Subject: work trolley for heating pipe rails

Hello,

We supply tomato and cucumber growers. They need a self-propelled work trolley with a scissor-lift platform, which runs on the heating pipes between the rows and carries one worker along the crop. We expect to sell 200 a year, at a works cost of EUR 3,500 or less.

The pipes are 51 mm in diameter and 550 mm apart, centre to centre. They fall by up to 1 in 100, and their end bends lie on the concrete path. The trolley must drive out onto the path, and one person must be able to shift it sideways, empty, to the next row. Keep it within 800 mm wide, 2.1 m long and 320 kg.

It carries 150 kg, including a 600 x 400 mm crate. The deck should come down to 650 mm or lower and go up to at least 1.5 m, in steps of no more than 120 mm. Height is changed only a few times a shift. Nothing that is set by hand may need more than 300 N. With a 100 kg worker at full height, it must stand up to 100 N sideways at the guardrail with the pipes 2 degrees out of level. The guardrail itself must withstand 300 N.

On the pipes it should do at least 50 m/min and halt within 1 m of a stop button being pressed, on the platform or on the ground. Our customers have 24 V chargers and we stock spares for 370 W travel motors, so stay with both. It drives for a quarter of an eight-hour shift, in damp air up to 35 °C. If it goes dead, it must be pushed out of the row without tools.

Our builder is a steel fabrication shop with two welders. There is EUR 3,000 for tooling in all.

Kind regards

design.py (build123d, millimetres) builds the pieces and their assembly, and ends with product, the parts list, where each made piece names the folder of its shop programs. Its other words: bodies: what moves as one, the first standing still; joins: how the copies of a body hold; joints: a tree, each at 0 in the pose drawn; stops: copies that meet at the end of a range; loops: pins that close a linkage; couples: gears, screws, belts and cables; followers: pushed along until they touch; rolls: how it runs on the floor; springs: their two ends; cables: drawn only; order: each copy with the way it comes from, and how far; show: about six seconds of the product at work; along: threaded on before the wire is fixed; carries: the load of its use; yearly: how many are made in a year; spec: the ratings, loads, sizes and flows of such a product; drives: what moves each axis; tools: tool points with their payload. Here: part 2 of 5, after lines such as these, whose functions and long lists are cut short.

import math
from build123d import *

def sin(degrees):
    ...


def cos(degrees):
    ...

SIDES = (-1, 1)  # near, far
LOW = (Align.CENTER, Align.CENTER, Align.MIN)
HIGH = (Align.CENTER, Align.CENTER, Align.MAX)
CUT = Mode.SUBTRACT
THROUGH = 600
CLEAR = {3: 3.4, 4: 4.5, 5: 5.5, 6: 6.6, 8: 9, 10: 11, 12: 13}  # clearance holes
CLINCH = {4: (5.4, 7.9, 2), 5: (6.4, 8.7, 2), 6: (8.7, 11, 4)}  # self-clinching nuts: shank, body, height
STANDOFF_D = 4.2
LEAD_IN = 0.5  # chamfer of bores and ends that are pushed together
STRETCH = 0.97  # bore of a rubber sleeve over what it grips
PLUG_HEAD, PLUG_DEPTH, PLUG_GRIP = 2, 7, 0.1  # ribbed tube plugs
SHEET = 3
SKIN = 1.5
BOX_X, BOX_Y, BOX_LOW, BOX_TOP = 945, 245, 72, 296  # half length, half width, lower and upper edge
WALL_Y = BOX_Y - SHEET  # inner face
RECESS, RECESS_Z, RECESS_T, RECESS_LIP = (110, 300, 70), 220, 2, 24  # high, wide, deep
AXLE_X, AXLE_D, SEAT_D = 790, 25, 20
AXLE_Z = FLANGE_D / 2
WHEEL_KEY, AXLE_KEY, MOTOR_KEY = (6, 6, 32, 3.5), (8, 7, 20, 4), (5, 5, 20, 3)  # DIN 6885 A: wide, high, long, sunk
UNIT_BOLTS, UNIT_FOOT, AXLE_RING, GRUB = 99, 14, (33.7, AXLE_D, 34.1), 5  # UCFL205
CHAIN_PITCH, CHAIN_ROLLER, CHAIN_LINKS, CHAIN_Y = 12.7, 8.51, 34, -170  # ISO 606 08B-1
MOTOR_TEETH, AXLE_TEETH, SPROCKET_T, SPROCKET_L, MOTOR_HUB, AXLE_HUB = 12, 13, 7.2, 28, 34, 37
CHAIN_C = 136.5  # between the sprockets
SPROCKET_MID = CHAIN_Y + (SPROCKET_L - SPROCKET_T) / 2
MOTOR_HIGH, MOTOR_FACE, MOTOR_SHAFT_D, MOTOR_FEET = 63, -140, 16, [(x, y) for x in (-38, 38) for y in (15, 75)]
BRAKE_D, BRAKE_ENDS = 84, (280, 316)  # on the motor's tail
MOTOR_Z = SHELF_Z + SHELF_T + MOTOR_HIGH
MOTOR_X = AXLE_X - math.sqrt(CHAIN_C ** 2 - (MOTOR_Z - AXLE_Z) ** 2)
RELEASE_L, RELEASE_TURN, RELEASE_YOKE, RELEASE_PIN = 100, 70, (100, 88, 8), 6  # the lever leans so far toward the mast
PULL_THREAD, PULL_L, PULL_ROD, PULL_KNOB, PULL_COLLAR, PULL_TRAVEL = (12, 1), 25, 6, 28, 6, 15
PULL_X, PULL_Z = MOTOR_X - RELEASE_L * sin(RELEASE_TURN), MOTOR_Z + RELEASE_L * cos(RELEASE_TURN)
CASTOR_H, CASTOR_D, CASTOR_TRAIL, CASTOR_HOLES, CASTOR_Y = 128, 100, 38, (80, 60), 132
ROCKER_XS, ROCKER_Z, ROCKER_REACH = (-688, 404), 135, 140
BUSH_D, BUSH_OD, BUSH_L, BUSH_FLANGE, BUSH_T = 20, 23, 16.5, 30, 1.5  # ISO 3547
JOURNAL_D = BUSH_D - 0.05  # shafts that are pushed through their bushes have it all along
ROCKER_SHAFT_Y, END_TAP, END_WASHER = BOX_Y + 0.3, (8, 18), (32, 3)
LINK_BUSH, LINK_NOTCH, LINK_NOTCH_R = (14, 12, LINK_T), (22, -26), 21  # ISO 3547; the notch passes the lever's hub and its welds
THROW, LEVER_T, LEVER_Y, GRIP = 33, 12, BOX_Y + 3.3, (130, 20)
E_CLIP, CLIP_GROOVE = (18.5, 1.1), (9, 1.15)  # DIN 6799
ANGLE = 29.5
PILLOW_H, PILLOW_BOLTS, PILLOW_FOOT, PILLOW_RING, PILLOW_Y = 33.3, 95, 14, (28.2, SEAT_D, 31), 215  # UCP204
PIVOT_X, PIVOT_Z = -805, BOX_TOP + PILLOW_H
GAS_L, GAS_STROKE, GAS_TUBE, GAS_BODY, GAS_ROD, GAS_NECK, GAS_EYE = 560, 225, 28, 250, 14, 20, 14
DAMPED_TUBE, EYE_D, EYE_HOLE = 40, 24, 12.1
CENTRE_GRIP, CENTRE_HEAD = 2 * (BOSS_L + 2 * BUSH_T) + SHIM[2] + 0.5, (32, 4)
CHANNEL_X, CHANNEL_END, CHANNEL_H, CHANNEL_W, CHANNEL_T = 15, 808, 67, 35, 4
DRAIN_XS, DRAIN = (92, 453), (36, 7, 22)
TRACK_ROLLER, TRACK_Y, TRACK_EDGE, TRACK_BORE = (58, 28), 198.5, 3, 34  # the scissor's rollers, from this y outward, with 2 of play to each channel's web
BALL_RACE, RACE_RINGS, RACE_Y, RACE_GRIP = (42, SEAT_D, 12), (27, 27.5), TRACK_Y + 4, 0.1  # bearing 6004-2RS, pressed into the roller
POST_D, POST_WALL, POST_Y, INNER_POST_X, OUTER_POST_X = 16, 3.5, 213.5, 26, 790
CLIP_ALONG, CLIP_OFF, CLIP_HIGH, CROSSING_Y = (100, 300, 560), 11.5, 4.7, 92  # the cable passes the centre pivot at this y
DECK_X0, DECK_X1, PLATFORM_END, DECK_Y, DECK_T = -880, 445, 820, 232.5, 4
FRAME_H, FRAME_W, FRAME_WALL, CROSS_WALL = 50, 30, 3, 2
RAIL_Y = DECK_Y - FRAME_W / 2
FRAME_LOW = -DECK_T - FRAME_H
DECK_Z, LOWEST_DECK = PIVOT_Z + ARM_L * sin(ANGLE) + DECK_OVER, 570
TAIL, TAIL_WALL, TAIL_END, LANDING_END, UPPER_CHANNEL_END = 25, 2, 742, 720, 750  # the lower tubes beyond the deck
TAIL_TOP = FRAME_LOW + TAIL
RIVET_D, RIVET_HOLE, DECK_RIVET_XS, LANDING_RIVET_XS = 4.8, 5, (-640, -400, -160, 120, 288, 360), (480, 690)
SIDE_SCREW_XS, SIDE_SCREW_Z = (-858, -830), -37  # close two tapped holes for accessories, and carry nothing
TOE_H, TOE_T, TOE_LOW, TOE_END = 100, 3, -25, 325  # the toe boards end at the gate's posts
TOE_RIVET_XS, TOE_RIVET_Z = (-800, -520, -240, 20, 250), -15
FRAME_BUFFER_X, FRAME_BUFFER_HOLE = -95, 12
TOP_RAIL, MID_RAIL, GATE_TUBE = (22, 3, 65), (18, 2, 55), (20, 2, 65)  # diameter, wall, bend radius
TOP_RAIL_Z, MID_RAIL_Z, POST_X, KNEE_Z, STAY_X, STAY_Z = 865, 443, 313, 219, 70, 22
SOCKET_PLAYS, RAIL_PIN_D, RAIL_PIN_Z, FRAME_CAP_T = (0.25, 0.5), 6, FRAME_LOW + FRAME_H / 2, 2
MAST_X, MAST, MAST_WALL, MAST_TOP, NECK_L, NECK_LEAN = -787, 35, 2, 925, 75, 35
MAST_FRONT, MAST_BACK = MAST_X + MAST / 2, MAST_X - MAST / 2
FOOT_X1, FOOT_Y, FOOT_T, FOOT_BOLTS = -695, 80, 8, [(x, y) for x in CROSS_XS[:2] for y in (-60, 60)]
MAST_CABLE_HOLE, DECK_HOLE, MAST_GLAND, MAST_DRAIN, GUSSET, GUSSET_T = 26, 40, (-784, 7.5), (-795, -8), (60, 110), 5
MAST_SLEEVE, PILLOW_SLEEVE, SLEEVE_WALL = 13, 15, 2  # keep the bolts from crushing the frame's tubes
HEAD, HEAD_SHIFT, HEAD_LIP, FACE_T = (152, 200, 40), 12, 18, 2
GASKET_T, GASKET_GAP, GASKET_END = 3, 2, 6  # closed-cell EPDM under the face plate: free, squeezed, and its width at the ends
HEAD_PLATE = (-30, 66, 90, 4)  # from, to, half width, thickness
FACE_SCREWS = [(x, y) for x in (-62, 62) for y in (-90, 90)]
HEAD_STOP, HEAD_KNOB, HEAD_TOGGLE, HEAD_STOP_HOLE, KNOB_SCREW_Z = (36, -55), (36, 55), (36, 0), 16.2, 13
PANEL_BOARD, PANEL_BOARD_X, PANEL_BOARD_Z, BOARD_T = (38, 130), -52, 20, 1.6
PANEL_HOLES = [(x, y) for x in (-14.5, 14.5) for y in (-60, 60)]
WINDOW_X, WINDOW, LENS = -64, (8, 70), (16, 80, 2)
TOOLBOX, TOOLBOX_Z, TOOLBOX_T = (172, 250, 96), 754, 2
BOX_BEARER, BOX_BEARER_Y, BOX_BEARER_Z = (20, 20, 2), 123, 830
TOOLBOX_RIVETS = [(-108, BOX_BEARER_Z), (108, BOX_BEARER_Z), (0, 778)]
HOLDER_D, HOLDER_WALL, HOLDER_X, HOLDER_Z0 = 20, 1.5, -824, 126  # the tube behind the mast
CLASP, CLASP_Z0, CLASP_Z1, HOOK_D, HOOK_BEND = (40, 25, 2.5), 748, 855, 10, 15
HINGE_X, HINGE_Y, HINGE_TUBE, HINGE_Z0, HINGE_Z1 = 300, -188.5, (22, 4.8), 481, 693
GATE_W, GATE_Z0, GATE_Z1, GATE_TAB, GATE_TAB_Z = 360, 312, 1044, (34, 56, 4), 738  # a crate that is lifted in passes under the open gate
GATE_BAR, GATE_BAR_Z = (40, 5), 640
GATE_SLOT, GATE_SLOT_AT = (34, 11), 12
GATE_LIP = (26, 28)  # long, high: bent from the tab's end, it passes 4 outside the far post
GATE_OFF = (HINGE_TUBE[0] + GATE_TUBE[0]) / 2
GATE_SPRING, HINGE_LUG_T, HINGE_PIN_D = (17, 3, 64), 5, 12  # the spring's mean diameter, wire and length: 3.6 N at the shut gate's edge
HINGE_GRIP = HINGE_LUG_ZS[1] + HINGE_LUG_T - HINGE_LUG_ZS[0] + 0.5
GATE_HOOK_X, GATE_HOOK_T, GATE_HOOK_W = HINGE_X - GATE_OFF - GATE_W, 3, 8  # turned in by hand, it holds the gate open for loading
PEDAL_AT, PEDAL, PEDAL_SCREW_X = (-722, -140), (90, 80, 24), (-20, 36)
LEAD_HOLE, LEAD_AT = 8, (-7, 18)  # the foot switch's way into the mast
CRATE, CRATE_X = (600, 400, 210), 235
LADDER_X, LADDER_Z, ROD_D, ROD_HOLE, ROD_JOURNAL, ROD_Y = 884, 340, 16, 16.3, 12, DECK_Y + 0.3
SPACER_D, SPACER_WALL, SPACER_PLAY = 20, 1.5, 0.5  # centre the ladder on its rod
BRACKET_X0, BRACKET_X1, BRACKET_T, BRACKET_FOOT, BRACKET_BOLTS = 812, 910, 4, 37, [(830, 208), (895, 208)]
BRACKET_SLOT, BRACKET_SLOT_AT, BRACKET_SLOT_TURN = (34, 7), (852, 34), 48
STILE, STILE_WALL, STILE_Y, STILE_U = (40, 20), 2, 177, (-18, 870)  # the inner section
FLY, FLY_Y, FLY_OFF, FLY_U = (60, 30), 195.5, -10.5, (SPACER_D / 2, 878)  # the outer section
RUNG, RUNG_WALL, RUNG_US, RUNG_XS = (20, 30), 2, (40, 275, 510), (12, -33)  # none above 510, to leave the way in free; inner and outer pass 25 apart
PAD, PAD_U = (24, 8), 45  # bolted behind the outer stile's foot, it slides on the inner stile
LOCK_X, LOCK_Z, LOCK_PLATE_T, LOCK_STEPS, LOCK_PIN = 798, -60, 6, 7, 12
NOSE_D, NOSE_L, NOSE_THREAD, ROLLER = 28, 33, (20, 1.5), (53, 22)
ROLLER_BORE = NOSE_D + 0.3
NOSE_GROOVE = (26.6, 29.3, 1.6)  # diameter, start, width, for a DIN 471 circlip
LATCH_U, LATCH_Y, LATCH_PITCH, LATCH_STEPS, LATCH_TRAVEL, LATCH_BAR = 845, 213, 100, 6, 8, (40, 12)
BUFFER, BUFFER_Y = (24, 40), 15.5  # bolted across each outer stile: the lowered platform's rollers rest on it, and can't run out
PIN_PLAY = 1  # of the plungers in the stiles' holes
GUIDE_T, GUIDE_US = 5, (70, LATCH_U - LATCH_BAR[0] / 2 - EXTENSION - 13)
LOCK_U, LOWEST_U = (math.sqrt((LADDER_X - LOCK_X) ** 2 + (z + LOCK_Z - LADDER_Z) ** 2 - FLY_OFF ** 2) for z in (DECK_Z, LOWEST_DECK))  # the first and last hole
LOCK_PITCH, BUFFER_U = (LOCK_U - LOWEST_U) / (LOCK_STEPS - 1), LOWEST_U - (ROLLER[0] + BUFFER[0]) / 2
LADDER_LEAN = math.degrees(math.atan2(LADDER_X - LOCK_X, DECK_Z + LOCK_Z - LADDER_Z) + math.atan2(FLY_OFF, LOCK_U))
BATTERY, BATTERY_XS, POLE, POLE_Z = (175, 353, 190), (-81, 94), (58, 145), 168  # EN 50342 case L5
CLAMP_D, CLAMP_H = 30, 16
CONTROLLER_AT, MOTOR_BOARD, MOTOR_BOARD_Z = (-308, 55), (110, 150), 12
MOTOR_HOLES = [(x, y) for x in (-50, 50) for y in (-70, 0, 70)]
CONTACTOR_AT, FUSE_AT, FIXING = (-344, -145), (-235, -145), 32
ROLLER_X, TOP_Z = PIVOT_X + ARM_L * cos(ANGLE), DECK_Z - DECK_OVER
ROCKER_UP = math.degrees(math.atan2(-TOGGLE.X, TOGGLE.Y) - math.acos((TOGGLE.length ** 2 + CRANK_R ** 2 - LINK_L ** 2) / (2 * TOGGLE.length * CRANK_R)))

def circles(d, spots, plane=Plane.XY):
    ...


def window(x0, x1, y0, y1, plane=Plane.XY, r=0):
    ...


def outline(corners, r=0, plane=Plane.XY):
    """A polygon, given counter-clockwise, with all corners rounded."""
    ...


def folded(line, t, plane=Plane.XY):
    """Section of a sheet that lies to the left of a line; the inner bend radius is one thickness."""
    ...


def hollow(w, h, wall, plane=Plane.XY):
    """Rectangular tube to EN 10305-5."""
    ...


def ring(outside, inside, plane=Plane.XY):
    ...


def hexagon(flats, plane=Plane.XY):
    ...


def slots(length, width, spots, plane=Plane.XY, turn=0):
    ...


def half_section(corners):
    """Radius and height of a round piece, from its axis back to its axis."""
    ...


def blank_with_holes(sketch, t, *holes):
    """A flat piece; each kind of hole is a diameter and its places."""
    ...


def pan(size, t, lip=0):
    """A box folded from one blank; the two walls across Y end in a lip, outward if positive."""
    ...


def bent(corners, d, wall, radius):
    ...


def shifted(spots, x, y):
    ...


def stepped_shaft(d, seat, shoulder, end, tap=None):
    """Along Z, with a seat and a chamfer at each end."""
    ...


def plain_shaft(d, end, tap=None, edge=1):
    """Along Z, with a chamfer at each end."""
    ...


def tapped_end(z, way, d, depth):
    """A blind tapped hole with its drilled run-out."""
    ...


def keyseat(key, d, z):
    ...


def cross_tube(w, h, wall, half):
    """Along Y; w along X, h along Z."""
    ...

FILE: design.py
def make_centre_pin():
    r, head = JOURNAL_D / 2, CENTRE_HEAD[0] / 2
    with BuildPart() as pin:
        revolve(half_section([(0, -CENTRE_GRIP), (r - 1, -CENTRE_GRIP), (r, 1 - CENTRE_GRIP), (r, 0), (head, 0), (head, CENTRE_HEAD[1]), (0, CENTRE_HEAD[1])]), Axis.Z)
        revolve(tapped_end(-CENTRE_GRIP, 1, *END_TAP), Axis.Z, mode=CUT)
    return pin.part


def make_guide_roller():
    """Its outer face keeps the scissor between the channels' webs."""
    r, wide, seat, deep = TRACK_ROLLER[0] / 2, TRACK_ROLLER[1], (BALL_RACE[0] - RACE_GRIP) / 2, RACE_Y + BALL_RACE[2] - TRACK_Y
    with BuildPart() as roller:
        revolve(half_section([(seat + 1, 0), (r - 1, 0), (r, 1), (r, wide - TRACK_EDGE), (r - TRACK_EDGE, wide), (TRACK_BORE / 2 + 1, wide), (TRACK_BORE / 2, wide - 1),
                              (TRACK_BORE / 2, deep), (seat, deep), (seat, 1)]), Axis.Z)
    return roller.part


def channel(end):
    """Web on y = 0, open toward +Y, standing on z = 0."""
    with BuildPart() as guide:
        line = [(CHANNEL_W, CHANNEL_H), (0, CHANNEL_H), (0, 0), (CHANNEL_W, 0)]
        extrude(folded(line, CHANNEL_T, Plane.YZ.offset(CHANNEL_X)), amount=end - CHANNEL_X)
    return guide.part


def make_near_channel():
    with BuildPart() as guide:
        add(channel(CHANNEL_END))
        extrude(circles(CLEAR[8], [(x, DECK_Y - POST_Y) for x in (INNER_POST_X, OUTER_POST_X)]), amount=CHANNEL_H, mode=CUT)
        extrude(slots(*DRAIN[:2], [(x, DRAIN[2]) for x in DRAIN_XS], Plane.XZ), amount=-CHANNEL_T, mode=CUT)
    return guide.part


def make_far_channel():
    with BuildPart() as guide:
        add(make_near_channel().mirror(Plane.XZ))
    return guide.part


def make_upper_channel():
    return channel(UPPER_CHANNEL_END)


def post(length):
    with BuildPart() as tube:
        extrude(ring(POST_D, POST_D - 2 * POST_WALL), amount=length)
    return tube.part


def make_stop_post():
    return post(CHANNEL_H - 2 * CHANNEL_T)


# ======== Platform

DECK_RIVETS = [(x, s * RAIL_Y) for x in DECK_RIVET_XS for s in SIDES]
LANDING_RIVETS = [(x, s * (DECK_Y - TAIL / 2)) for x in LANDING_RIVET_XS for s in SIDES]
PILLOW_XS = [PIVOT_X + k * PILLOW_BOLTS / 2 for k in SIDES]
RAIL_SOCKETS = ((POST_X, TOP_RAIL[0] + SOCKET_PLAYS[0]), (STAY_X, MID_RAIL[0] + SOCKET_PLAYS[1]))


def make_near_side_tube():
    with BuildPart() as tube:
        extrude(hollow(FRAME_W, FRAME_H, FRAME_WALL, Plane.YZ.offset(DECK_X0)), amount=DECK_X1 - DECK_X0)
        extrude(circles(PILLOW_SLEEVE, [(x, RAIL_Y - PILLOW_Y) for x in PILLOW_XS]), amount=FRAME_H, both=True, mode=CUT)
        extrude(circles(RIVET_HOLE, [(x, 0) for x in DECK_RIVET_XS]), amount=FRAME_H, mode=CUT)
        extrude(circles(FRAME_BUFFER_HOLE, [(FRAME_BUFFER_X, 0)]), amount=-FRAME_H, mode=CUT)
        extrude(circles(8, [(x, SIDE_SCREW_Z - RAIL_PIN_Z) for x in SIDE_SCREW_XS], Plane.XZ), amount=FRAME_W, mode=CUT)
        extrude(circles(RIVET_HOLE, [(x, TOE_RIVET_Z - RAIL_PIN_Z) for x in TOE_RIVET_XS], Plane.XZ), amount=FRAME_W, mode=CUT)
        for x, d in RAIL_SOCKETS:
            extrude(circles(d, [(x, 0)]), amount=FRAME_H, both=True, mode=CUT)
            extrude(circles(RAIL_PIN_D, [(x, 0)], Plane.XZ), amount=FRAME_W, both=True, mode=CUT)
    return tube.part


def make_far_side_tube():
    with BuildPart() as tube:
        add(make_near_side_tube().mirror(Plane.XZ))
    return tube.part


def make_frame_cap():
    """Closes a side tube above the tail tube."""
    with BuildPart() as cap:
        with BuildSketch() as face:
            add(window(-FRAME_W / 2, FRAME_W / 2, TAIL, FRAME_H))
            fillet(face.vertices().group_by(Axis.Y)[-1], 1.5 * FRAME_WALL)
        extrude(amount=FRAME_CAP_T)
    return cap.part


def make_cross_tube():
    return cross_tube(FRAME_W, FRAME_H, CROSS_WALL, DECK_Y - FRAME_W)


def make_mast_bearer():
    with BuildPart() as tube:
        add(make_cross_tube())
        extrude(circles(MAST_SLEEVE, [(0, y) for x, y in FOOT_BOLTS[:2]]), amount=FRAME_H, both=True, mode=CUT)
    return tube.part


def crush_sleeve(d):
    with BuildPart() as tube:
        extrude(ring(d, d - 2 * SLEEVE_WALL), amount=FRAME_H)
    return tube.part


def make_mast_sleeve():
    return crush_sleeve(MAST_SLEEVE)


def make_pillow_sleeve():
    return crush_sleeve(PILLOW_SLEEVE)


def make_tail_tube():
    with BuildPart() as tube:
        extrude(hollow(TAIL, TAIL, TAIL_WALL, Plane.YZ.offset(DECK_X1)), amount=TAIL_END - DECK_X1)
        extrude(circles(RIVET_HOLE, [(x, 0) for x in LANDING_RIVET_XS]), amount=TAIL, mode=CUT)
    return tube.part


def make_landing_tube():
    return cross_tube(TAIL, TAIL, TAIL_WALL, DECK_Y - TAIL)


def make_lock_plate():
    with BuildPart() as plate:
        with BuildSketch() as face:
            add(window(TAIL_END, PLATFORM_END, FRAME_LOW - CHANNEL_H, TAIL_TOP))
            fillet(face.vertices().group_by(Axis.X)[-1], 22)
            add(window(TAIL_END, UPPER_CHANNEL_END, FRAME_LOW - CHANNEL_H, FRAME_LOW), mode=CUT)
        extrude(amount=LOCK_PLATE_T / 2, both=True)
        extrude(circles(NOSE_D, [(LOCK_X, LOCK_Z)]), amount=LOCK_PLATE_T, both=True, mode=CUT)
    return plate.part


def make_lock_nose():
    with BuildPart() as nose:
        extrude(ring(NOSE_D, NOSE_THREAD[0]), amount=NOSE_L)
        chamfer(nose.edges().group_by(Axis.Z)[-1].sort_by(SortBy.RADIUS)[-1], 0.5)
        extrude(ring(NOSE_D, NOSE_GROOVE[0], Plane.XY.offset(NOSE_GROOVE[1])), amount=NOSE_GROOVE[2], mode=CUT)
    return nose.part


def make_lock_roller():
    with BuildPart() as roller:
        extrude(ring(ROLLER[0], ROLLER_BORE), amount=ROLLER[1])
        chamfer(roller.edges().group_by(Axis.Z)[-1], 1)
    return roller.part


def make_deck():
    holes = ((RIVET_HOLE, DECK_RIVETS), (CLEAR[10], [(x, s * PILLOW_Y) for x in PILLOW_XS for s in SIDES]), (CLEAR[8], FOOT_BOLTS),
             (DECK_HOLE, [(MAST_X, 0)]), (CLEAR[5], [(PEDAL_AT[0] + x, PEDAL_AT[1]) for x in PEDAL_SCREW_X]))
    with BuildPart() as deck:
        add(blank_with_holes(window(DECK_X0, DECK_X1, -DECK_Y, DECK_Y, r=4), DECK_T, *holes))
        for x, d in RAIL_SOCKETS:
            extrude(slots(FRAME_W + d + 2, d + 2, [(x, s * DECK_Y) for s in SIDES], turn=90), amount=DECK_T, mode=CUT)
    return deck.part


def make_landing():
    return blank_with_holes(window(DECK_X1 + FRAME_CAP_T + 2, LANDING_END, -DECK_Y, DECK_Y, r=4), DECK_T, (RIVET_HOLE, LANDING_RIVETS))


def make_toe_board():
    return blank_with_holes(window(DECK_X0, TOE_END, TOE_LOW, TOE_H, r=3), TOE_T, (RIVET_HOLE, [(x, TOE_RIVET_Z) for x in TOE_RIVET_XS]))


def make_end_toe_board():
    """Stands behind the mast's foot."""
    return blank_with_holes(window(1 - DECK_Y, DECK_Y - 1, 0, TOE_H, r=3), TOE_T)


def both_sides(corners):
    return [(x, -RAIL_Y, z) for x, z in corners] + [(x, RAIL_Y, z) for x, z in corners[::-1]]


KNEE_X = POST_X - (TOP_RAIL[0] + MID_RAIL[0]) / 2
TOP_RAIL_PATH = both_sides([(POST_X, FRAME_LOW), (POST_X, TOP_RAIL_Z), (MAST_FRONT + TOP_RAIL[0] / 2, TOP_RAIL_Z)])
MID_RAIL_PATH = both_sides([(STAY_X, FRAME_LOW), (STAY_X, STAY_Z), (KNEE_X, KNEE_Z), (KNEE_X, MID_RAIL_Z), (MAST_FRONT + MID_RAIL[0] / 2, MID_RAIL_Z)])
GATE_SEAM = (GATE_Z0 + GATE_Z1) / 2
GATE_PATH = [(-GATE_OFF - x, 0, z) for x, z in [(0, GATE_SEAM + 0.25), (0, GATE_Z1), (GATE_W, GATE_Z1), (GATE_W, GATE_Z0), (0, GATE_Z0), (0, GATE_SEAM - 0.25)]]
HOOK_PATH = [(MAST_BACK - CLASP[0] + CLASP[2] + HOOK_D / 2 + x, 0, CLASP_Z1 + z) for x, z in ((0, -25), (0, 10), (-28, 24))]


def pointed(path, d, wall, radius):
    """A bent rail whose two ends are chamfered, to find their sockets."""
    with BuildPart() as rail:
        add(bent(path, d, wall, radius))
        chamfer(rail.edges().filter_by(GeomType.CIRCLE).group_by(Axis.Z)[0].group_by(SortBy.RADIUS)[-1], LEAD_IN)
    return rail.part


def make_top_rail():
    with BuildPart() as rail:
        add(pointed(TOP_RAIL_PATH, *TOP_RAIL))
        extrude(circles(CLEAR[6], [(POST_X, RAIL_PIN_Z)], Plane.XZ), amount=THROUGH, both=True, mode=CUT)
        extrude(circles(CLEAR[6], [(GATE_HOOK_X, -RAIL_Y)], Plane.XY.offset(TOP_RAIL_Z)), amount=TOP_RAIL[0], both=True, mode=CUT)
    return rail.part


def make_middle_rail():
    with BuildPart() as rail:
        add(pointed(MID_RAIL_PATH, *MID_RAIL))
        extrude(circles(CLEAR[6], [(STAY_X, RAIL_PIN_Z)], Plane.XZ), amount=THROUGH, both=True, mode=CUT)
    return rail.part


def make_gate():
    return bent(GATE_PATH, *GATE_TUBE)


def make_gate_bar():
    """Lies across both uprights, on the worker's side of the shut gate."""
    x, y = (GATE_W + GATE_TUBE[0]) / 2, GATE_BAR[0] / 2
    return blank_with_holes(window(-x, x, -y, y, r=3), GATE_BAR[1])


def make_hinge_tube():
    with BuildPart() as tube:
        extrude(ring(HINGE_TUBE[0], HINGE_TUBE[0] - 2 * HINGE_TUBE[1]), amount=HINGE_Z1 - HINGE_Z0)
    return tube.part


POST_OFF = Vector(POST_X - HINGE_X, -RAIL_Y - HINGE_Y)


def make_hinge_lug():
    with BuildPart() as lug:
        with BuildSketch():
            Circle(HINGE_TUBE[0] / 2 - 0.5)
            add(window(0, POST_OFF.length - 5, -8, 8))
            with Locations((POST_OFF.length, 0)):
                Circle(TOP_RAIL[0] / 2, mode=CUT)
            Circle(HINGE_PIN_D / 2 + 0.15, mode=CUT)
        extrude(amount=HINGE_LUG_T)
    return lug.part


def make_hinge_pin():
    return plain_shaft(HINGE_PIN_D, HINGE_GRIP / 2, END_TAP, LEAD_IN)


def make_gate_tab():
    """Shut, it lies against the far post, and its lip hooks round that post: the gate ties the two rails together across the entrance."""
    wide, high, t = GATE_TAB
    with BuildPart() as tab:
        with BuildSketch() as face:
            add(window(2 * t - wide, 0, -high / 2, high / 2))
            fillet(face.vertices().group_by(Axis.X)[0], (high - GATE_LIP[1]) / 2)
        extrude(amount=t)
        extrude(folded([(0, t), (-wide, t), (-wide, t - GATE_LIP[0])], t, Plane.XZ), amount=GATE_LIP[1] / 2, both=True)
        fillet(tab.edges().filter_by(Axis.X).group_by(Axis.Z)[0], 6)
        extrude(slots(*GATE_SLOT, [(-GATE_SLOT_AT, 0)], turn=90), amount=t, mode=CUT)
    return tab.part


def make_gate_hook():
    """Turns under the top rail; its finger lies behind the gate's upright, square to the pull."""
    w, tube, off = GATE_HOOK_W, GATE_TUBE[0] / 2 + 0.1, RAIL_Y + HINGE_Y
    corners = [(w, -w), (w, w), (-tube, off - 9), (-tube, off + tube), (7, off + tube), (7, off + tube + w), (-tube - w, off + tube + w), (-tube - w, 14), (-w, -w)]
    return blank_with_holes(outline(corners, 3), GATE_HOOK_T, (CLEAR[6], [(0, 0)]))


def make_mast_foot():
    return blank_with_holes(window(DECK_X0, FOOT_X1, -FOOT_Y, FOOT_Y, r=8), FOOT_T, (CLEAR[8], FOOT_BOLTS + [MAST_DRAIN]), (16, [MAST_GLAND]))


def make_mast():
    with BuildPart() as mast:
        extrude(hollow(MAST, MAST, MAST_WALL, Plane.XY.offset(FOOT_T)), amount=MAST_TOP + MAST)
        split(bisect_by=Plane((0, 0, MAST_TOP), z_dir=(-sin(NECK_LEAN / 2), 0, -cos(NECK_LEAN / 2))))
        extrude(circles(RIVET_HOLE, TOOLBOX_RIVETS[2:], Plane.YZ), amount=MAST, mode=CUT)
        extrude(circles(LEAD_HOLE, [LEAD_AT], Plane.YZ), amount=MAST, mode=CUT)
    return mast.part


def make_neck():
    with BuildPart() as neck:
        extrude(hollow(MAST, MAST, MAST_WALL, Plane.XY.offset(NECK_L - HEAD_PLATE[3])), amount=-NECK_L - MAST)
        split(bisect_by=Plane((0, 0, 0), z_dir=(-sin(NECK_LEAN / 2), 0, cos(NECK_LEAN / 2))))
    return neck.part


def make_gusset():
    w, h = GUSSET
    with BuildPart() as gusset:
        extrude(outline([(0, 6), (6, 0), (w, 0), (w, 8), (10, h), (0, h)]), amount=GUSSET_T / 2, both=True)
        extrude(outline([(13, 15), (w - 18, 15), (13, h - 36)], 4), amount=GUSSET_T, both=True, mode=CUT)
    return gusset.part


def make_holder_tube():
    with BuildPart() as tube:
        extrude(ring(HOLDER_D, HOLDER_D - 2 * HOLDER_WALL), amount=CLASP_Z0 + 20 - HOLDER_Z0)
    return tube.part


def make_holder_stay():
    with BuildPart() as stay:
        extrude(window(0, MAST_BACK - HOLDER_X - HOLDER_D / 2, 0, 24), amount=GUSSET_T / 2, both=True)
    return stay.part


def make_clasp():
    """Takes the top of the holder tube, at the back of the mast."""
    with BuildPart() as clasp:
        extrude(hollow(*CLASP), amount=CLASP_Z1 - CLASP_Z0)
    return clasp.part


def make_twine_hook():
    return bent(HOOK_PATH, HOOK_D, 0, HOOK_BEND)


def make_box_bearer():
    """Along Y, from the mast's side."""
    with BuildPart() as tube:
        extrude(hollow(*BOX_BEARER, Plane.XZ.offset(-MAST / 2)), amount=MAST / 2 - BOX_BEARER_Y)
        extrude(circles(RIVET_HOLE, [(TOOLBOX_RIVETS[1][0], 0)], Plane.YZ), amount=BOX_BEARER[0], mode=CUT)
    return tube.part


def make_toolbox():
    """Its four corners are welded."""
    with BuildPart() as box:
        add(pan(TOOLBOX, TOOLBOX_T))
        extrude(circles(RIVET_HOLE, shifted(TOOLBOX_RIVETS, 0, -TOOLBOX_Z), Plane.YZ), amount=-THROUGH, mode=CUT)
        extrude(circles(6, [(0, s * 100) for s in SIDES]), amount=TOOLBOX_T, mode=CUT)  # drains
    return box.part


def make_head_plate():
    x0, x1, y, t = HEAD_PLATE
    return blank_with_holes(window(x0, x1, -y, y, r=20), t, (MAST_CABLE_HOLE, [(-HEAD_SHIFT, 0)]))


def make_head():
    """Its four corners are welded tight."""
    with BuildPart() as head:
        add(pan(HEAD, SKIN, -HEAD_LIP))
        extrude(circles(CLINCH[4][0], FACE_SCREWS, Plane.XY.offset(HEAD[2])), amount=-SKIN, mode=CUT)
        extrude(circles(MAST_CABLE_HOLE, [(-HEAD_SHIFT, 0)]), amount=SKIN, mode=CUT)
        extrude(circles(STANDOFF_D, shifted(PANEL_HOLES, PANEL_BOARD_X, 0)), amount=SKIN, mode=CUT)
    return head.part


def make_head_gasket():
    x, y = HEAD[0] / 2, HEAD[1] / 2
    with BuildPart() as gasket:
        add(blank_with_holes(window(-x, x, -y, y, r=3), GASKET_T, (CLEAR[4], FACE_SCREWS)))
        extrude(window(GASKET_END - x, x - GASKET_END, HEAD_LIP - y, y - HEAD_LIP, r=3), amount=GASKET_T, mode=CUT)
    return gasket.part


def make_face_plate():
    holes = ((CLEAR[4], FACE_SCREWS), (HEAD_STOP_HOLE, [HEAD_STOP]), (8.3, [HEAD_KNOB]), (12.2, [HEAD_TOGGLE]))
    with BuildPart() as face:
        add(blank_with_holes(window(-HEAD[0] / 2, HEAD[0] / 2, -HEAD[1] / 2, HEAD[1] / 2, r=3), FACE_T, *holes))
        extrude(slots(WINDOW[1], WINDOW[0], [(WINDOW_X, 0)], turn=90), amount=FACE_T, mode=CUT)
    return face.part


def make_lens():
    return blank_with_holes(window(-LENS[0] / 2, LENS[0] / 2, -LENS[1] / 2, LENS[1] / 2, r=3), LENS[2])


def bare_board(size, holes):
    return blank_with_holes(window(-size[0] / 2, size[0] / 2, -size[1] / 2, size[1] / 2), BOARD_T, (3.2, holes))


def make_motor_board():
    return bare_board(MOTOR_BOARD, MOTOR_HOLES)


def make_panel_board():
    return bare_board(PANEL_BOARD, PANEL_HOLES)


# ======== Ladder; along Z from its hinge

def make_near_bracket():
    """Upright on y = 0, foot toward +Y."""
    with BuildPart() as bracket:
        extrude(folded([(0, CHANNEL_H), (0, 0), (BRACKET_FOOT, 0)], BRACKET_T, Plane.YZ.offset(BRACKET_X0)), amount=BRACKET_X1 - BRACKET_X0)
        extrude(outline([(BRACKET_X1, CHANNEL_H - 18), (BRACKET_X1, CHANNEL_H), (BRACKET_X1 - 12, CHANNEL_H)], plane=Plane.XZ), amount=-BRACKET_T, mode=CUT)
        extrude(circles(ROD_HOLE, [(LADDER_X, LADDER_Z - BOX_TOP)], Plane.XZ), amount=-BRACKET_T, mode=CUT)
        extrude(slots(*BRACKET_SLOT, [BRACKET_SLOT_AT], Plane.XZ, BRACKET_SLOT_TURN), amount=-BRACKET_T, mode=CUT)
        extrude(circles(CLEAR[8], [(x, DECK_Y - y) for x, y in BRACKET_BOLTS]), amount=BRACKET_T, mode=CUT)
    return bracket.part


def make_far_bracket():
    with BuildPart() as bracket:
        add(make_near_bracket().mirror(Plane.XZ))
    return bracket.part


def make_ladder_rod():
    return stepped_shaft(ROD_D, ROD_D - 0.1, ROD_Y - ROD_JOURNAL, ROD_Y, END_TAP)


SPACER_Y = STILE_Y + STILE[1] / 2 + SPACER_PLAY


def make_rod_spacer():
    with BuildPart() as spacer:
        extrude(ring(SPACER_D, SPACER_D - 2 * SPACER_WALL), amount=DECK_Y - BRACKET_T - SPACER_PLAY - SPACER_Y)
    return spacer.part


def make_inner_stile():
    with BuildPart() as stile:
        extrude(hollow(*STILE, STILE_WALL, Plane.XY.offset(STILE_U[0])), amount=STILE_U[1] - STILE_U[0])
        extrude(circles(ROD_HOLE, [(0, 0)], Plane.XZ), amount=STILE[1], both=True, mode=CUT)
    return stile.part


def make_inner_rung():
    return cross_tube(*RUNG, RUNG_WALL, STILE_Y - STILE[1] / 2)


def make_outer_rung():
    return cross_tube(*RUNG, RUNG_WALL, FLY_Y)


def make_latch_bar():
    with BuildPart() as bar:
        extrude(window(-LATCH_BAR[0] / 2, LATCH_BAR[0] / 2, STILE_Y - STILE[1] / 2 + 5 - LATCH_Y, LATCH_BAR[0] / 2 - 2), amount=LATCH_BAR[1])
        extrude(circles(NOSE_THREAD[0], [(0, 0)]), amount=LATCH_BAR[1], mode=CUT)
    return bar.part


def make_far_stile():
    """A channel, open outward, in which the platform's roller runs."""
    x = FLY[0] / 2
    with BuildPart() as stile:
        extrude(folded([(-x, FLY[1]), (-x, 0), (x, 0), (x, FLY[1])], SHEET, Plane.XY.offset(FLY_U[0])), amount=FLY_U[1] - FLY_U[0])
        extrude(circles(LOCK_PIN + PIN_PLAY, [(0, LOCK_U - k * LOCK_PITCH) for k in range(LOCK_STEPS)], Plane.XZ), amount=-SHEET, mode=CUT)
        extrude(circles(LOCK_PIN + PIN_PLAY, [(LATCH_Y - FLY_Y, LATCH_U - k * LATCH_PITCH) for k in range(LATCH_STEPS)], Plane.YZ), amount=x, mode=CUT)
        extrude(circles(CLEAR[8], [(BUFFER_Y, BUFFER_U)], Plane.YZ), amount=x, both=True, mode=CUT)
        extrude(circles(CLEAR[8], [(0, PAD_U)], Plane.XZ), amount=-SHEET, mode=CUT)
    return stile.part


def make_near_stile():
    with BuildPart() as stile:
        add(make_far_stile().mirror(Plane.XZ))
    return stile.part


def make_ladder_guide():
    x, y = STILE[0] / 2 + 0.5, STILE_Y + STILE[1] / 2 + 0.5
    with BuildPart() as guide:
        extrude(window(-x - 8, x + 8, STILE_Y - 7, FLY_Y, r=2), amount=GUIDE_T / 2, both=True)
        extrude(window(-x, x, STILE_Y - 20, y, r=2), amount=GUIDE_T, both=True, mode=CUT)
    return guide.part


def make_roller_stop():
    x = FLY[0] / 2 - SHEET
    return blank_with_holes(outline([(3 - x, 0), (x - 3, 0), (x, 3), (x, 22), (-x, 22), (-x, 3)]), GUIDE_T)


def make_buffer_post():
    return post(FLY[0] - 2 * SHEET)


def make_slide_pad():
    return blank_with_holes(ring(PAD[0], 8), PAD[1])


# ======== Standard parts

HEX = {5: (8, 3.5), 6: (10, 4), 8: (13, 5.3), 10: (16, 6.4), 12: (18, 7.5)}  # across flats, head
BUTTON = {3: (5.7, 1.65, 2), 4: (7.6, 2.2, 2.5), 5: (9.5, 2.75, 3), 6: (10.5, 3.3, 4), 8: (14, 4.4, 5), 10: (17.5, 5.5, 6)}  # head, height, key
NUT = {6: (5.2, 7), 8: (6.8, 9.2), 10: (8.4, 11.4)}  # hexagon, in all
WASHER = {6: (6.4, 12, 1.6), 8: (8.4, 16, 1.6), 10: (10.5, 20, 2), 12: (13, 24, 2.5), 20: (21, 37, 3)}
WIDE_WASHER = (24, 8.4, 2)

def hex_bolt(d, length):
    with BuildPart() as bolt:
        extrude(hexagon(HEX[d][0]), amount=HEX[d][1])
        Cylinder(d / 2, length, align=HIGH)
    return bolt.part


def button_screw(d, length):
    head, high, key = BUTTON[d]
    with BuildPart() as screw:
        revolve(half_section([(0, -length), (d / 2, -length), (d / 2, 0), (head / 2, 0), (head / 2, 0.2 * high), (0.4 * head, 0.65 * high), (0.65 * key, high), (0, high)]), Axis.Z)
        extrude(hexagon(key, Plane.XY.offset(high)), amount=-0.6 * high, mode=CUT)
    return screw.part


def lock_nut(d):
    with BuildPart() as nut:
        extrude(hexagon(HEX[d][0]), amount=NUT[d][0])
        Cylinder(0.45 * HEX[d][0], NUT[d][1], align=LOW)
        Hole(d / 2)
    return nut.part


def turned(*corners):
    """A round bought piece from its half section."""
    with BuildPart() as piece:
        revolve(half_section(corners), Axis.Z)
    return piece.part


def sleeve(outside, inside, length):
    return turned((inside / 2, 0), (outside / 2, 0), (outside / 2, length), (inside / 2, length))


def washer(d):
    return sleeve(WASHER[d][1], WASHER[d][0], WASHER[d][2])


def set_screw(length, d=6):
    with BuildPart() as screw:
        revolve(half_section([(0, -length), (0.4 * d, -length), (d / 2, 0.1 * d - length), (d / 2, 0), (0, 0)]), Axis.Z)
        extrude(hexagon(d / 2), amount=-2, mode=CUT)
    return screw.part


def clinch_nut(d):
    shank, body, high = CLINCH[d]
    return turned((d / 2, -0.9), (shank / 2, -0.9), (shank / 2, 0), (body / 2, 0), (body / 2, high), (d / 2, high))


def blind_rivet(grip):
    r = RIVET_D / 2
    return turned((1.5, -grip - 3.5), (r, -grip - 3.5), (3.5, -grip - 2), (3.5, -grip), (r, -grip), (r, 0), (5, 0), (5, 0.7), (1.5, 2))


def make_e_clip():
    with BuildPart() as clip:
        extrude(ring(E_CLIP[0], CLIP_GROOVE[0]), amount=E_CLIP[1])
        extrude(outline([(0, -3.6), (10, -4.5), (10, 4.5), (0, 3.6)]), amount=E_CLIP[1], mode=CUT)
    return clip.part


def parallel_key(key):
    return blank_with_holes(slots(key[2], key[0], [(0, 0)], turn=90), key[1])


def make_bush():
    r = BUSH_D / 2
    return turned((r, BUSH_T - BUSH_L), (BUSH_OD / 2 - 0.3, BUSH_T - BUSH_L), (BUSH_OD / 2, BUSH_T - BUSH_L + 0.6), (BUSH_OD / 2, 0), (BUSH_FLANGE / 2, 0), (BUSH_FLANGE / 2, BUSH_T), (r, BUSH_T))


def make_link_bush():
    r, bore, length = LINK_BUSH[0] / 2, LINK_BUSH[1] / 2, LINK_BUSH[2]
    return turned((bore, 0), (r - 0.3, 0), (r, 0.6), (r, length - 0.6), (r - 0.3, length), (bore, length))


def grub_places(bore):
    return [Rot(0, 0, turn) * Pos(bore / 2 + GRUB, 0, GRUB) * Rot(0, 90, 0) for turn in (-60, 60)]


def inner_ring(outside, bore, length):
    """Of an insert bearing; its two grub screws are near the end at z = 0."""
    with BuildPart() as race:
        extrude(ring(outside, bore), amount=length)
        with Locations(*grub_places(bore)):
            Cylinder(3, GRUB + 1, align=HIGH, mode=CUT)
    return race.part


def make_circlip():
    groove = NOSE_GROOVE[0] / 2
    with BuildPart() as clip:
        with BuildSketch():
            with Locations((0, 0.6)):
                Circle(groove + 2.6)
            add(window(-6, 6, -groove - 4.5, -10, r=1))
            Circle(groove, mode=CUT)
            add(window(-2, 2, -2 * groove, 0), mode=CUT)
            add(circles(2, [(s * 4, -groove - 2) for s in SIDES]), mode=CUT)
        extrude(amount=1.5)
    return clip.part


def make_pillow_block():
    """UCP204 with its outer ring."""
    hub = 31.7
    with BuildPart() as housing:
        extrude(window(-63.5, 63.5, -19, 19, r=11), amount=PILLOW_FOOT)
        with BuildSketch(Plane.XZ):
            with Locations((0, PILLOW_H)):
                Circle(hub)
            Polygon((-35.5, 7), (35.5, 7), (hub, PILLOW_H), (-hub, PILLOW_H), align=None)
        extrude(amount=13, both=True)
        with Locations(Pos(0, 0, PILLOW_H) * Rot(0, 40, 0)):  # grease nipple
            Cylinder(3, hub + 7, align=LOW)
        extrude(circles(28.3, [(0, PILLOW_H)], Plane.XZ), amount=19, both=True, mode=CUT)
        for s in SIDES:
            extrude(circles(44, [(0, PILLOW_H)], Plane.XZ.offset(s * 8.5)), amount=s * 4.5, mode=CUT)
        extrude(slots(18, 13, [(s * PILLOW_BOLTS / 2, 0) for s in SIDES]), amount=PILLOW_FOOT, mode=CUT)
    return housing.part


def make_flange_unit():
    """UCFL205 with its outer ring."""
    with BuildPart() as housing:
        extrude(outline([(-56, -14), (-13, -32), (13, -32), (56, -14), (56, 14), (13, 32), (-13, 32), (-56, 14)]), amount=UNIT_FOOT)
        extrude(circles(31, [(s * UNIT_BOLTS / 2, 0) for s in SIDES]), amount=UNIT_FOOT)
        revolve(half_section([(0, 0), (34, 0), (34, UNIT_FOOT), (31, 27), (0, 27)]), Axis.Z)
        with Locations(Pos(0, 0, 21) * Rot(0, 0, 90) * Rot(0, 90, 0)):  # grease nipple
            Cylinder(3, 41, align=LOW)
        extrude(circles(33.8, [(0, 0)]), amount=27, mode=CUT)
        extrude(circles(50, [(0, 0)]), amount=7.5, mode=CUT)
        extrude(circles(16, [(s * UNIT_BOLTS / 2, 0) for s in SIDES]), amount=UNIT_FOOT, mode=CUT)
    return housing.part


PITCH_RADII = [CHAIN_PITCH / 2 / sin(180 / n) for n in (MOTOR_TEETH, AXLE_TEETH)]
CHAIN_SLANT = math.degrees(math.asin((PITCH_RADII[0] - PITCH_RADII[1]) / CHAIN_C))
CHAIN_RUN = CHAIN_C * cos(CHAIN_SLANT) / CHAIN_PITCH  # in pitches


def chain_pins():
    (r1, r2), a, run = PITCH_RADII, CHAIN_SLANT, CHAIN_RUN
    wrap = AXLE_TEETH * (0.5 - a / 180)
    for k in range(CHAIN_LINKS):
        if k < run:
            yield Vector(r1 * sin(a), r1 * cos(a)) + Vector(cos(a), -sin(a)) * k * CHAIN_PITCH
        elif k < run + wrap:
            yield Vector(CHAIN_C, 0) + Vector(0, r2).rotate(Axis.Z, -a - (k - run) * 360 / AXLE_TEETH)
        elif k < 2 * run + wrap:
            yield Vector(CHAIN_C + r2 * sin(a), -r2 * cos(a)) - Vector(cos(a), sin(a)) * (k - run - wrap) * CHAIN_PITCH
        else:
            yield Vector(0, -r1).rotate(Axis.Z, a - (k - 2 * run - wrap) * 360 / MOTOR_TEETH)


def make_chain():
    pins = list(chain_pins())
    links = [Location((p + q) / 2, math.degrees(math.atan2(q.Y - p.Y, q.X - p.X))) for p, q in zip(pins, pins[1:] + pins[:1])]
    with BuildPart() as chain:
        for first, z, high in ((0, 3.9, 11.8), (1, 5.65, 11)):  # inner plates, outer plates
            with BuildSketch(Plane.XY.offset(z), Plane.XY.offset(-z - 1.75)):
                with Locations(*links[first::2]):
                    SlotCenterToCenter(CHAIN_PITCH, high)
            extrude(amount=1.75)
        extrude(circles(CHAIN_ROLLER, pins), amount=3.9, both=True)
    return chain.part


def sprocket(teeth, bore, hub, key):
    pitch, seat = CHAIN_PITCH / 2 / sin(180 / teeth), 0.515 * CHAIN_ROLLER
    with BuildPart() as wheel:
        with BuildSketch():
            Circle(pitch + 2.6)
            with PolarLocations(pitch, teeth):
                Circle(seat, mode=CUT)
                Polygon((-2, -3.85), (4, -6.6), (4, 6.6), (-2, 3.85), align=None, mode=CUT)
        extrude(amount=SPROCKET_T / 2, both=True)
        extrude(circles(hub, [(0, 0)]), amount=SPROCKET_L - SPROCKET_T / 2)
        Hole(bore / 2)
        extrude(window(0, bore / 2 + key[1] - key[3] + 0.3, -key[0] / 2, key[0] / 2), amount=SPROCKET_L, both=True, mode=CUT)
        extrude(circles(6, [(0, SPROCKET_L / 2)], Plane.XZ), amount=hub, mode=CUT)
    return wheel.part


def make_gearmotor():
    """Feet on z = 0, output face on y = 0."""
    axis = Plane(origin=(0, 0, MOTOR_HIGH), x_dir=(1, 0, 0), z_dir=(0, 1, 0))
    with BuildPart() as motor:
        extrude(window(-50, 50, 0, 90, r=6), amount=14)
        extrude(window(-28, 28, 8, 82), amount=MOTOR_HIGH)
        for d, y0, y1 in ((100, 0, 90), (108, 90, 100), (96, 100, 250), (100, 250, BRAKE_ENDS[0]), (BRAKE_D, *BRAKE_ENDS)):  # gearbox, flange, magnet tube, brush end, brake
            extrude(circles(d, [(0, 0)], axis.offset(y0)), amount=y1 - y0)
        for s in SIDES:  # the release lever's pivots
            pivot = Plane(origin=(0, sum(BRAKE_ENDS) / 2, MOTOR_HIGH), z_dir=(s * cos(RELEASE_TURN), 0, s * sin(RELEASE_TURN)))
            extrude(circles(RELEASE_PIN + 0.1, [(0, 0)], pivot.offset(BRAKE_D / 2)), amount=-8, mode=CUT)
        extrude(window(-66, -40, 105, 155, Plane.XY.offset(MOTOR_HIGH - 15), 4), amount=40)  # terminal box
        extrude(circles(20, [(265, MOTOR_HIGH)], Plane.YZ), amount=57, both=True)  # brush caps
        extrude(circles(MOTOR_SHAFT_D + 0.1, [(0, 0)], axis), amount=40, mode=CUT)
        extrude(circles(8, MOTOR_FEET), amount=13, mode=CUT)
    return motor.part


def make_gearmotor_shaft():
    with BuildPart() as shaft:
        extrude(circles(MOTOR_SHAFT_D, [(0, 0)], Plane.XY.offset(-6)), amount=MOTOR_FACE - CHAIN_Y + 45.8)
        extrude(keyseat(MOTOR_KEY, MOTOR_SHAFT_D, SPROCKET_MID - CHAIN_Y), amount=10, mode=CUT)
    return shaft.part


def make_release_lever():
    """A yoke astride the brake, whose axis is Y; it turns on two pins along X, and its handle stands along Z."""
    outside, inside, wide = RELEASE_YOKE
    with BuildPart() as lever:
        extrude(ring(outside, inside, Plane.XZ), amount=wide / 2, both=True)
        split(bisect_by=Plane.XY.offset(-RELEASE_PIN))
        for s in SIDES:
            extrude(circles(RELEASE_PIN, [(0, 0)], Plane.YZ.offset(s * (inside / 2 + 1))), amount=-s * 10)
        extrude(circles(wide - 1, [(0, 0)], Plane.XY.offset(inside / 2 + 1)), amount=RELEASE_L + 5 - inside / 2)
        extrude(circles(2.5, [(0, RELEASE_L)], Plane.XZ), amount=wide, both=True, mode=CUT)  # for the wire's nipple
    return lever.part


def make_release_knob():
    r, z = PULL_KNOB / 2, PULL_COLLAR + 0.3
    return turned((0, -PULL_L), (PULL_ROD / 2, -PULL_L), (PULL_ROD / 2, z), (7, z), (7, z + 8), (r, z + 12), (r, z + 17), (r - 4, z + 20), (0, z + 20))


CASTOR_AXLE = (-CASTOR_TRAIL, 0, CASTOR_D / 2 - CASTOR_H)


def make_castor_plate():
    with BuildPart() as plate:
        extrude(window(-50, 50, -42.5, 42.5, r=7.5), amount=-3)
        with GridLocations(*CASTOR_HOLES, 2, 2):
            Hole(CLEAR[8] / 2)
        revolve(half_section([(0, -19), (9, -19), (9, -15.7), (6, -15.7), (6, -7.8), (29, -7.8), (23, -3), (0, -3)]), Axis.Z)  # upper race and king pin
    return plate.part


def make_castor_fork():
    x, _, z = CASTOR_AXLE
    with BuildPart() as fork:
        extrude(folded([(24.5, z - 20), (24.5, -13), (-24.5, -13), (-24.5, z - 20)], 2.5, Plane.YZ), amount=CASTOR_D, both=True)
        extrude(outline([(x - 16, z - 18), (x + 8, z - 14), (32, -24), (32, -5), (-32, -5)], 6, Plane.XZ), amount=30, both=True, mode=Mode.INTERSECT)
        revolve(half_section([(0, -13), (32, -13), (29, -8), (0, -8)]), Axis.Z)
        Cylinder(6.1, 40, mode=CUT)
        extrude(circles(10, [(x, z)], Plane.XZ), amount=32, both=True)
        for s in SIDES:
            extrude(hexagon(16, Plane((x, s * 24.5, z), (1, 0, 0), (0, s, 0))), amount=6.4)
    return fork.part


def make_castor_wheel():
    r = CASTOR_D / 2
    half = [(r, 11), (r - 5, 16), (r - 14, 16), (r - 17, 7), (11, 7), (11, 21.8), (5.1, 21.8)]
    return turned(*[(u, -v) for u, v in half[::-1]], *half)


def gas_eye(x, way):
    with BuildSketch(Plane.XZ) as eye:
        with Locations((x, 0)):
            Circle(EYE_D / 2)
            with Locations((way * GAS_NECK / 2, 0)):
                Rectangle(GAS_NECK, GAS_ROD + 2)
            Circle(EYE_HOLE / 2, mode=CUT)
    return eye.sketch


def strut_tube(d):
    with BuildPart() as tube:
        extrude(circles(d, [(0, 0)], Plane.YZ.offset(GAS_NECK)), amount=GAS_BODY)
        fillet(tube.edges().filter_by(GeomType.CIRCLE), 4)
        extrude(circles(GAS_ROD + 0.2, [(0, 0)], Plane.YZ.offset(GAS_NECK + 4)), amount=GAS_BODY, mode=CUT)
        extrude(gas_eye(0, 1), amount=GAS_EYE / 2, both=True)
    return tube.part


def make_gas_tube():
    return strut_tube(GAS_TUBE)


def make_damped_tube():
    return strut_tube(DAMPED_TUBE)


def make_gas_rod():
    with BuildPart() as rod:
        extrude(circles(GAS_ROD, [(0, 0)], Plane.YZ.offset(-GAS_NECK)), amount=GAS_STROKE + 2 * GAS_NECK + 5 - GAS_L)
        extrude(gas_eye(0, -1), amount=GAS_EYE / 2, both=True)
    return rod.part


def plunger_body(d, pin, thread, flats, high):
    with BuildPart() as body:
        Cylinder(d / 2, thread, align=HIGH)
        extrude(hexagon(flats), amount=high)
        Hole(pin / 2 + 0.03)
    return body.part


def plunger_pin(pin, reach, high):
    z = high + 0.3
    return turned((0, -reach), (pin / 2 - 1, -reach), (pin / 2, 1 - reach), (pin / 2, z), (12, z), (13, z + 6), (20, z + 12), (21, z + 16), (19, z + 20), (10, z + 23), (0, z + 24))


def make_grip():
    with BuildPart() as grip:
        extrude(window(-GRIP[0] - 3, 0, -GRIP[1] / 2 - 3, GRIP[1] / 2 + 3, r=4), amount=LEVER_T / 2 + 3, both=True)
        extrude(window(-GRIP[0], 0, -STRETCH * GRIP[1] / 2, STRETCH * GRIP[1] / 2), amount=STRETCH * LEVER_T / 2, both=True, mode=CUT)
    return grip.part


def spring_leg(toward, radius, side, z):
    """Start and way of a leg that leaves the gate spring's coil and lies against an upright tube."""
    coil = GATE_SPRING[0] / 2
    turn = math.degrees(math.atan2(toward.Y, toward.X) + side * math.acos((coil - radius - GATE_SPRING[1] / 2) / toward.length))
    return Vector(coil * cos(turn), coil * sin(turn), z), Vector(side * sin(turn), -side * cos(turn)) * (toward.length + 6)


GATE_LEGS = [spring_leg(Vector(-GATE_OFF, 0), GATE_TUBE[0] / 2, 1, GATE_SPRING[1]), spring_leg(POST_OFF, TOP_RAIL[0] / 2, -1, GATE_SPRING[2] - GATE_SPRING[1])]


def make_gate_spring():
    mean, wire, length = GATE_SPRING
    with BuildPart() as spring:
        extrude(ring(mean + wire + 0.1, mean - wire - 0.1), amount=length)
        for start, way in GATE_LEGS:
            extrude(circles(wire, [(0, 0)], Plane(start, z_dir=way)), amount=way.length)
    return spring.part


def tube_plug(w, h, wall):
    """The tube's end is at z = 0."""
    w_in, h_in = w - 2 * wall + PLUG_GRIP, h - 2 * wall + PLUG_GRIP
    with BuildPart() as plug:
        extrude(window(-w / 2, w / 2, -h / 2, h / 2, r=1.5 * wall), amount=PLUG_HEAD)
        chamfer(plug.edges().group_by(Axis.Z)[-1], PLUG_HEAD / 2)
        extrude(hollow(w_in, h_in, 2), amount=-PLUG_DEPTH)
    return plug.part


def make_boss_plug():
    r = (BUSH_OD + PLUG_GRIP) / 2
    return turned((r - 2, -4), (r - LEAD_IN, -4), (r, -3), (r, 0), (r + 2.5, 0), (r + 1.5, 1.5), (0, 1.5), (0, 0), (r - 2, 0))


def make_p_clip():
    with BuildPart() as clip:
        with BuildSketch(Plane.XZ):
            with Locations((-CLIP_OFF, CLIP_HIGH)):
                Circle(CLIP_HIGH)
            add(window(-CLIP_OFF, 5, 0, 2.4))
            with Locations((-CLIP_OFF, CLIP_HIGH)):
                Circle(3.5, mode=CUT)
        extrude(amount=5, both=True)
        Hole(1.7)
    return clip.part


def make_battery():
    x, y, high = BATTERY[0] / 2, BATTERY[1] / 2, BATTERY[2]
    with BuildPart() as battery:
        extrude(window(-x, x, -y, y, r=6), amount=high)
        for s in SIDES:
            extrude(window(POLE[0] - 26, x, s * (POLE[1] - 30), s * y, Plane.XY.offset(POLE_Z)), amount=high, mode=CUT)
        extrude(circles(18, [(POLE[0], s * POLE[1]) for s in SIDES], Plane.XY.offset(POLE_Z)), amount=18)
        extrude(circles(22, [(-45, 50 * k - 125) for k in range(6)], Plane.XY.offset(high)), amount=-1.5, mode=CUT)  # cell plugs
        for s in SIDES:  # the handles, folded flat
            with BuildSketch(Plane.XY.offset(high)):
                add(window(-25, 25, s * 40, s * 150, r=8))
                add(window(-22, 22, s * 43, s * 147, r=5), mode=CUT)
            extrude(amount=-4, mode=CUT)
    return battery.part


def make_pole_cap():
    """The lead leaves toward +Y."""
    r = STRETCH * CLAMP_D / 2
    with BuildPart() as cap:
        revolve(half_section([(r, 0), (r + 2.5, 0), (r + 2.5, 19), (r, 21), (0, 21), (0, 19), (r, 19)]), Axis.Z)
        extrude(window(-3, 3, 0, CLAMP_D), amount=CLAMP_H - 5, mode=CUT)
    return cap.part


def footed(size, studs):
    """A block on a foot with two screw holes; studs are planes and lengths."""
    with BuildPart() as device:
        extrude(window(-FIXING - 8, FIXING + 8, -12, 12, r=4), amount=3)
        extrude(window(-size[0] / 2, size[0] / 2, -size[1] / 2, size[1] / 2, r=3), amount=size[2])
        for plane, d, length in studs:
            extrude(circles(d, [(0, 0)], plane), amount=length)
        extrude(circles(CLEAR[5], [(s * FIXING, 0) for s in SIDES]), amount=3, mode=CUT)
    return device.part


def make_contactor():
    return footed((48, 44, 58), [(Plane((0, 0, 35), z_dir=(0, s, 0)), 8, 32) for s in SIDES] + [(Plane((s * 12, 0, 0)), 5, 64) for s in SIDES])


def make_fuse_block():
    return footed((48, 30, 24), [(Plane((s * 15, 0, 0)), 6, 33) for s in SIDES] + [(Plane((0, 0, 0)), 4, 30)])


def operator(d, front):
    """What shows of a panel device, with its threaded barrel through the panel."""
    return turned((0, -16), (d / 2, -16), (d / 2, 0), *front)


def stop_button(d, collar, head):
    return operator(d, [(collar / 2, 0), (collar / 2, 8), (0.4 * d, 8), (0.4 * d, 13), (head / 2, 14), (head / 2, 20), (0.35 * head, 25), (0, 27)])


def contact_block(d, size, deep):
    """Screws onto the barrel behind a panel of 2."""
    with BuildPart() as block:
        extrude(ring(d + 7, d, Plane.XY.offset(-2)), amount=-15)
        extrude(window(-size[0] / 2, size[0] / 2, -size[1] / 2, size[1] / 2, Plane.XY.offset(-17), 2), amount=17 - deep)
    return block.part


def cable_gland():
    return turned((3.5, -8), (8, -8), (8, 0), (10.5, 0), (10.5, 19), (7.5, 25), (3.5, 25))


def make_key_switch():
    with BuildPart() as switch:
        add(operator(22, [(15, 0), (15, 8), (9.5, 9), (9.5, 13), (0, 13)]))
        extrude(window(-11, 11, 12, 40, Plane.XZ, 6), amount=1.2, both=True)  # the key
    return switch.part


def make_charge_socket():
    with BuildPart() as socket:
        add(operator(36, [(22, 0), (22, 24), (0, 24)]))
        extrude(window(-27, 27, -25, 25, r=5), amount=4)
        extrude(window(-23, 28, -23, 23, Plane.XY.offset(24), 10), amount=5)  # the flap
    return socket.part


def make_speed_pot():
    return turned((0, -14), (12, -14), (12, -2), (4, -2), (4, 6), (3, 6), (3, 18), (0, 18))


def make_speed_knob():
    with BuildPart() as knob:
        revolve(half_section([(0, 18), (3.03, 18), (3.03, 7), (8, 7), (8, 1), (14, 1), (14, 4), (11, 5), (10, 22), (0, 23)]), Axis.Z)
        extrude(circles(3, [(0, KNOB_SCREW_Z)], Plane.YZ), amount=14, mode=CUT)
    return knob.part


def make_direction_switch():
    with BuildPart() as switch:
        extrude(window(-15, 15, -8, 8, Plane.XY.offset(-2), 1), amount=-20)
        revolve(half_section([(0, -2), (6, -2), (6, 9), (2, 9), (2.8, 26), (0, 28)]), Axis.Z)
    return switch.part


def plain_nut(d, flats, high):
    return blank_with_holes(hexagon(flats), high, (d, [(0, 0)]))


def make_foot_switch():
    x, y = PEDAL[0] / 2, PEDAL[1] / 2
    with BuildPart() as base:
        extrude(window(-x, x, -y, y, r=6), amount=8)
        extrude(window(-x, 30 - x, -y, y, r=6), amount=PEDAL[2])
        extrude(circles(5, [(u, 0) for u in PEDAL_SCREW_X]), amount=7, mode=CUT)
    return base.part


def make_foot_pedal():
    x = PEDAL[0] / 2
    with BuildPart() as pedal:
        extrude(outline([(30 - x, 14), (x, 11), (x, 14), (30 - x, PEDAL[2] - 2)], plane=Plane.XZ), amount=PEDAL[1] / 2 - 2, both=True)
    return pedal.part


def make_frame_buffer():
    r = FRAME_BUFFER_HOLE / 2
    return turned((0, -FRAME_WALL - 3), (r - 1, -FRAME_WALL - 3), (r + 0.8, -FRAME_WALL), (r, -FRAME_WALL), (r, 0), (13, 0), (10, 10), (0, 10))


def make_crate():
    x, y, high = CRATE[0] / 2, CRATE[1] / 2, CRATE[2]
    with BuildPart() as crate:
        extrude(window(2 - x, x - 2, 2 - y, y - 2, r=10), amount=high)
        for z, h in ((0, 12), (55, 8), (148, 8), (high - 14, 14)):  # ribs and rim
            extrude(window(-x, x, -y, y, Plane.XY.offset(z), 12), amount=h)
        for s in SIDES:  # upright ribs near the corners
            for u in (x - 26, x - 68, x - 110):
                extrude(window(s * (u - 2), s * (u + 2), -y, y), amount=high)
        extrude(window(5 - x, x - 5, 5 - y, y - 5, Plane.XY.offset(3), 7), amount=high, mode=CUT)
        for plane, count, reach in ((Plane.XZ, 13, y), (Plane.YZ, 8, x)):
            with BuildSketch(plane):
                for z, h in ((34, 28), (105, 66), (176, 24)):
                    with Locations((0, z)), GridLocations(42, 1, count, 1):
                        Rectangle(14 if h > 24 else 30, h)
            extrude(amount=reach, both=True, mode=CUT)
    return crate.part


# ======== Places

X, Y, Z = Vector(1, 0, 0), Vector(0, 1, 0), Vector(0, 0, 1)


def facing(way, x, y, z, across=None):
    """A piece's Z points this way."""
    return Location(Plane((x, y, z), across or (Z if abs(way.X) > 0.9 else X), way))


def upright(x, y, z, turn=0):
    """A flat piece stands in the side view, from y toward the viewer."""
    return Pos(x, y, z) * Rot(90, 0, 0) * Rot(0, 0, turn)


def point(frame, x=0, y=0, z=0):
    return (frame * Pos(x, y, z)).position


def heading(frame, way):
    return point(frame, *way) - point(frame)


def slope(a, b):
    return math.degrees(math.atan2(b.Z - a.Z, b.X - a.X))


def under(places, depth):
    """Where the nuts of these bolts sit."""
    return [p * Pos(0, 0, -depth) * Rot(180, 0, 0) for p in places]


def raised(places, height):
    return [p * Pos(0, 0, height) for p in places]


HALF_TURN = Rot(0, 0, 180)
ENDS = [HALF_TURN, Location()]
CENTRE = Pos((PIVOT_X + ROLLER_X) / 2, 0, (PIVOT_Z + TOP_Z) / 2)
OUTER, INNER = CENTRE * Rot(0, -ANGLE, 0), CENTRE * Rot(0, ANGLE, 0)
DECK = Pos(0, 0, DECK_Z)
NECK = DECK * Pos(MAST_X, 0, MAST_TOP) * Rot(0, NECK_LEAN, 0)
CONSOLE = NECK * Pos(HEAD_SHIFT, 0, NECK_L)
FACE = CONSOLE * Pos(0, 0, HEAD[2] + GASKET_GAP + FACE_T)
HINGE = DECK * Pos(HINGE_X, HINGE_Y, 0)
LADDER = Pos(LADDER_X, 0, LADDER_Z) * Rot(0, -LADDER_LEAN, 0)
PANEL = facing(-X, SHEET - BOX_X + RECESS[2], 0, RECESS_Z)
CHAIN = facing(Y, MOTOR_X, CHAIN_Y, MOTOR_Z, Vector(AXLE_X - MOTOR_X, 0, AXLE_Z - MOTOR_Z))
MOTOR_SHAFT = CHAIN * Rot(0, 0, 90 - CHAIN_SLANT)
AXLES = [CHAIN * Pos(CHAIN_C, 0, -CHAIN_Y) * Rot(0, 0, 90 - CHAIN_SLANT - (1 - CHAIN_RUN % 1) * 360 / AXLE_TEETH), facing(Y, -AXLE_X, 0, AXLE_Z, Z)]
AXLE_ENDS = [a * turn for a in AXLES for turn in (Rot(180, 0, 0), Location())]  # Z points outward
BRAKE_Y = MOTOR_FACE + sum(BRAKE_ENDS) / 2
RELEASE, PULL = Pos(MOTOR_X, BRAKE_Y, MOTOR_Z) * Rot(0, -RELEASE_TURN, 0), facing(Y, PULL_X, BOX_Y, PULL_Z)
UNITS = [facing(-s * Y, x, s * WALL_Y, AXLE_Z, s * X) for x in (AXLE_X, -AXLE_X) for s in SIDES]
UNIT_SCREWS = [u * Pos(k * UNIT_BOLTS / 2, 0, UNIT_FOOT) for u in UNITS for k in SIDES]
AXLE_RINGS = [u * Pos(0, 0, AXLE_RING[2] + 1.7) * Rot(180, 0, 0) for u in UNITS]
ROCKERS = [Pos(x, 0, ROCKER_Z) * Rot(0, -ROCKER_UP, 0) for x in ROCKER_XS]
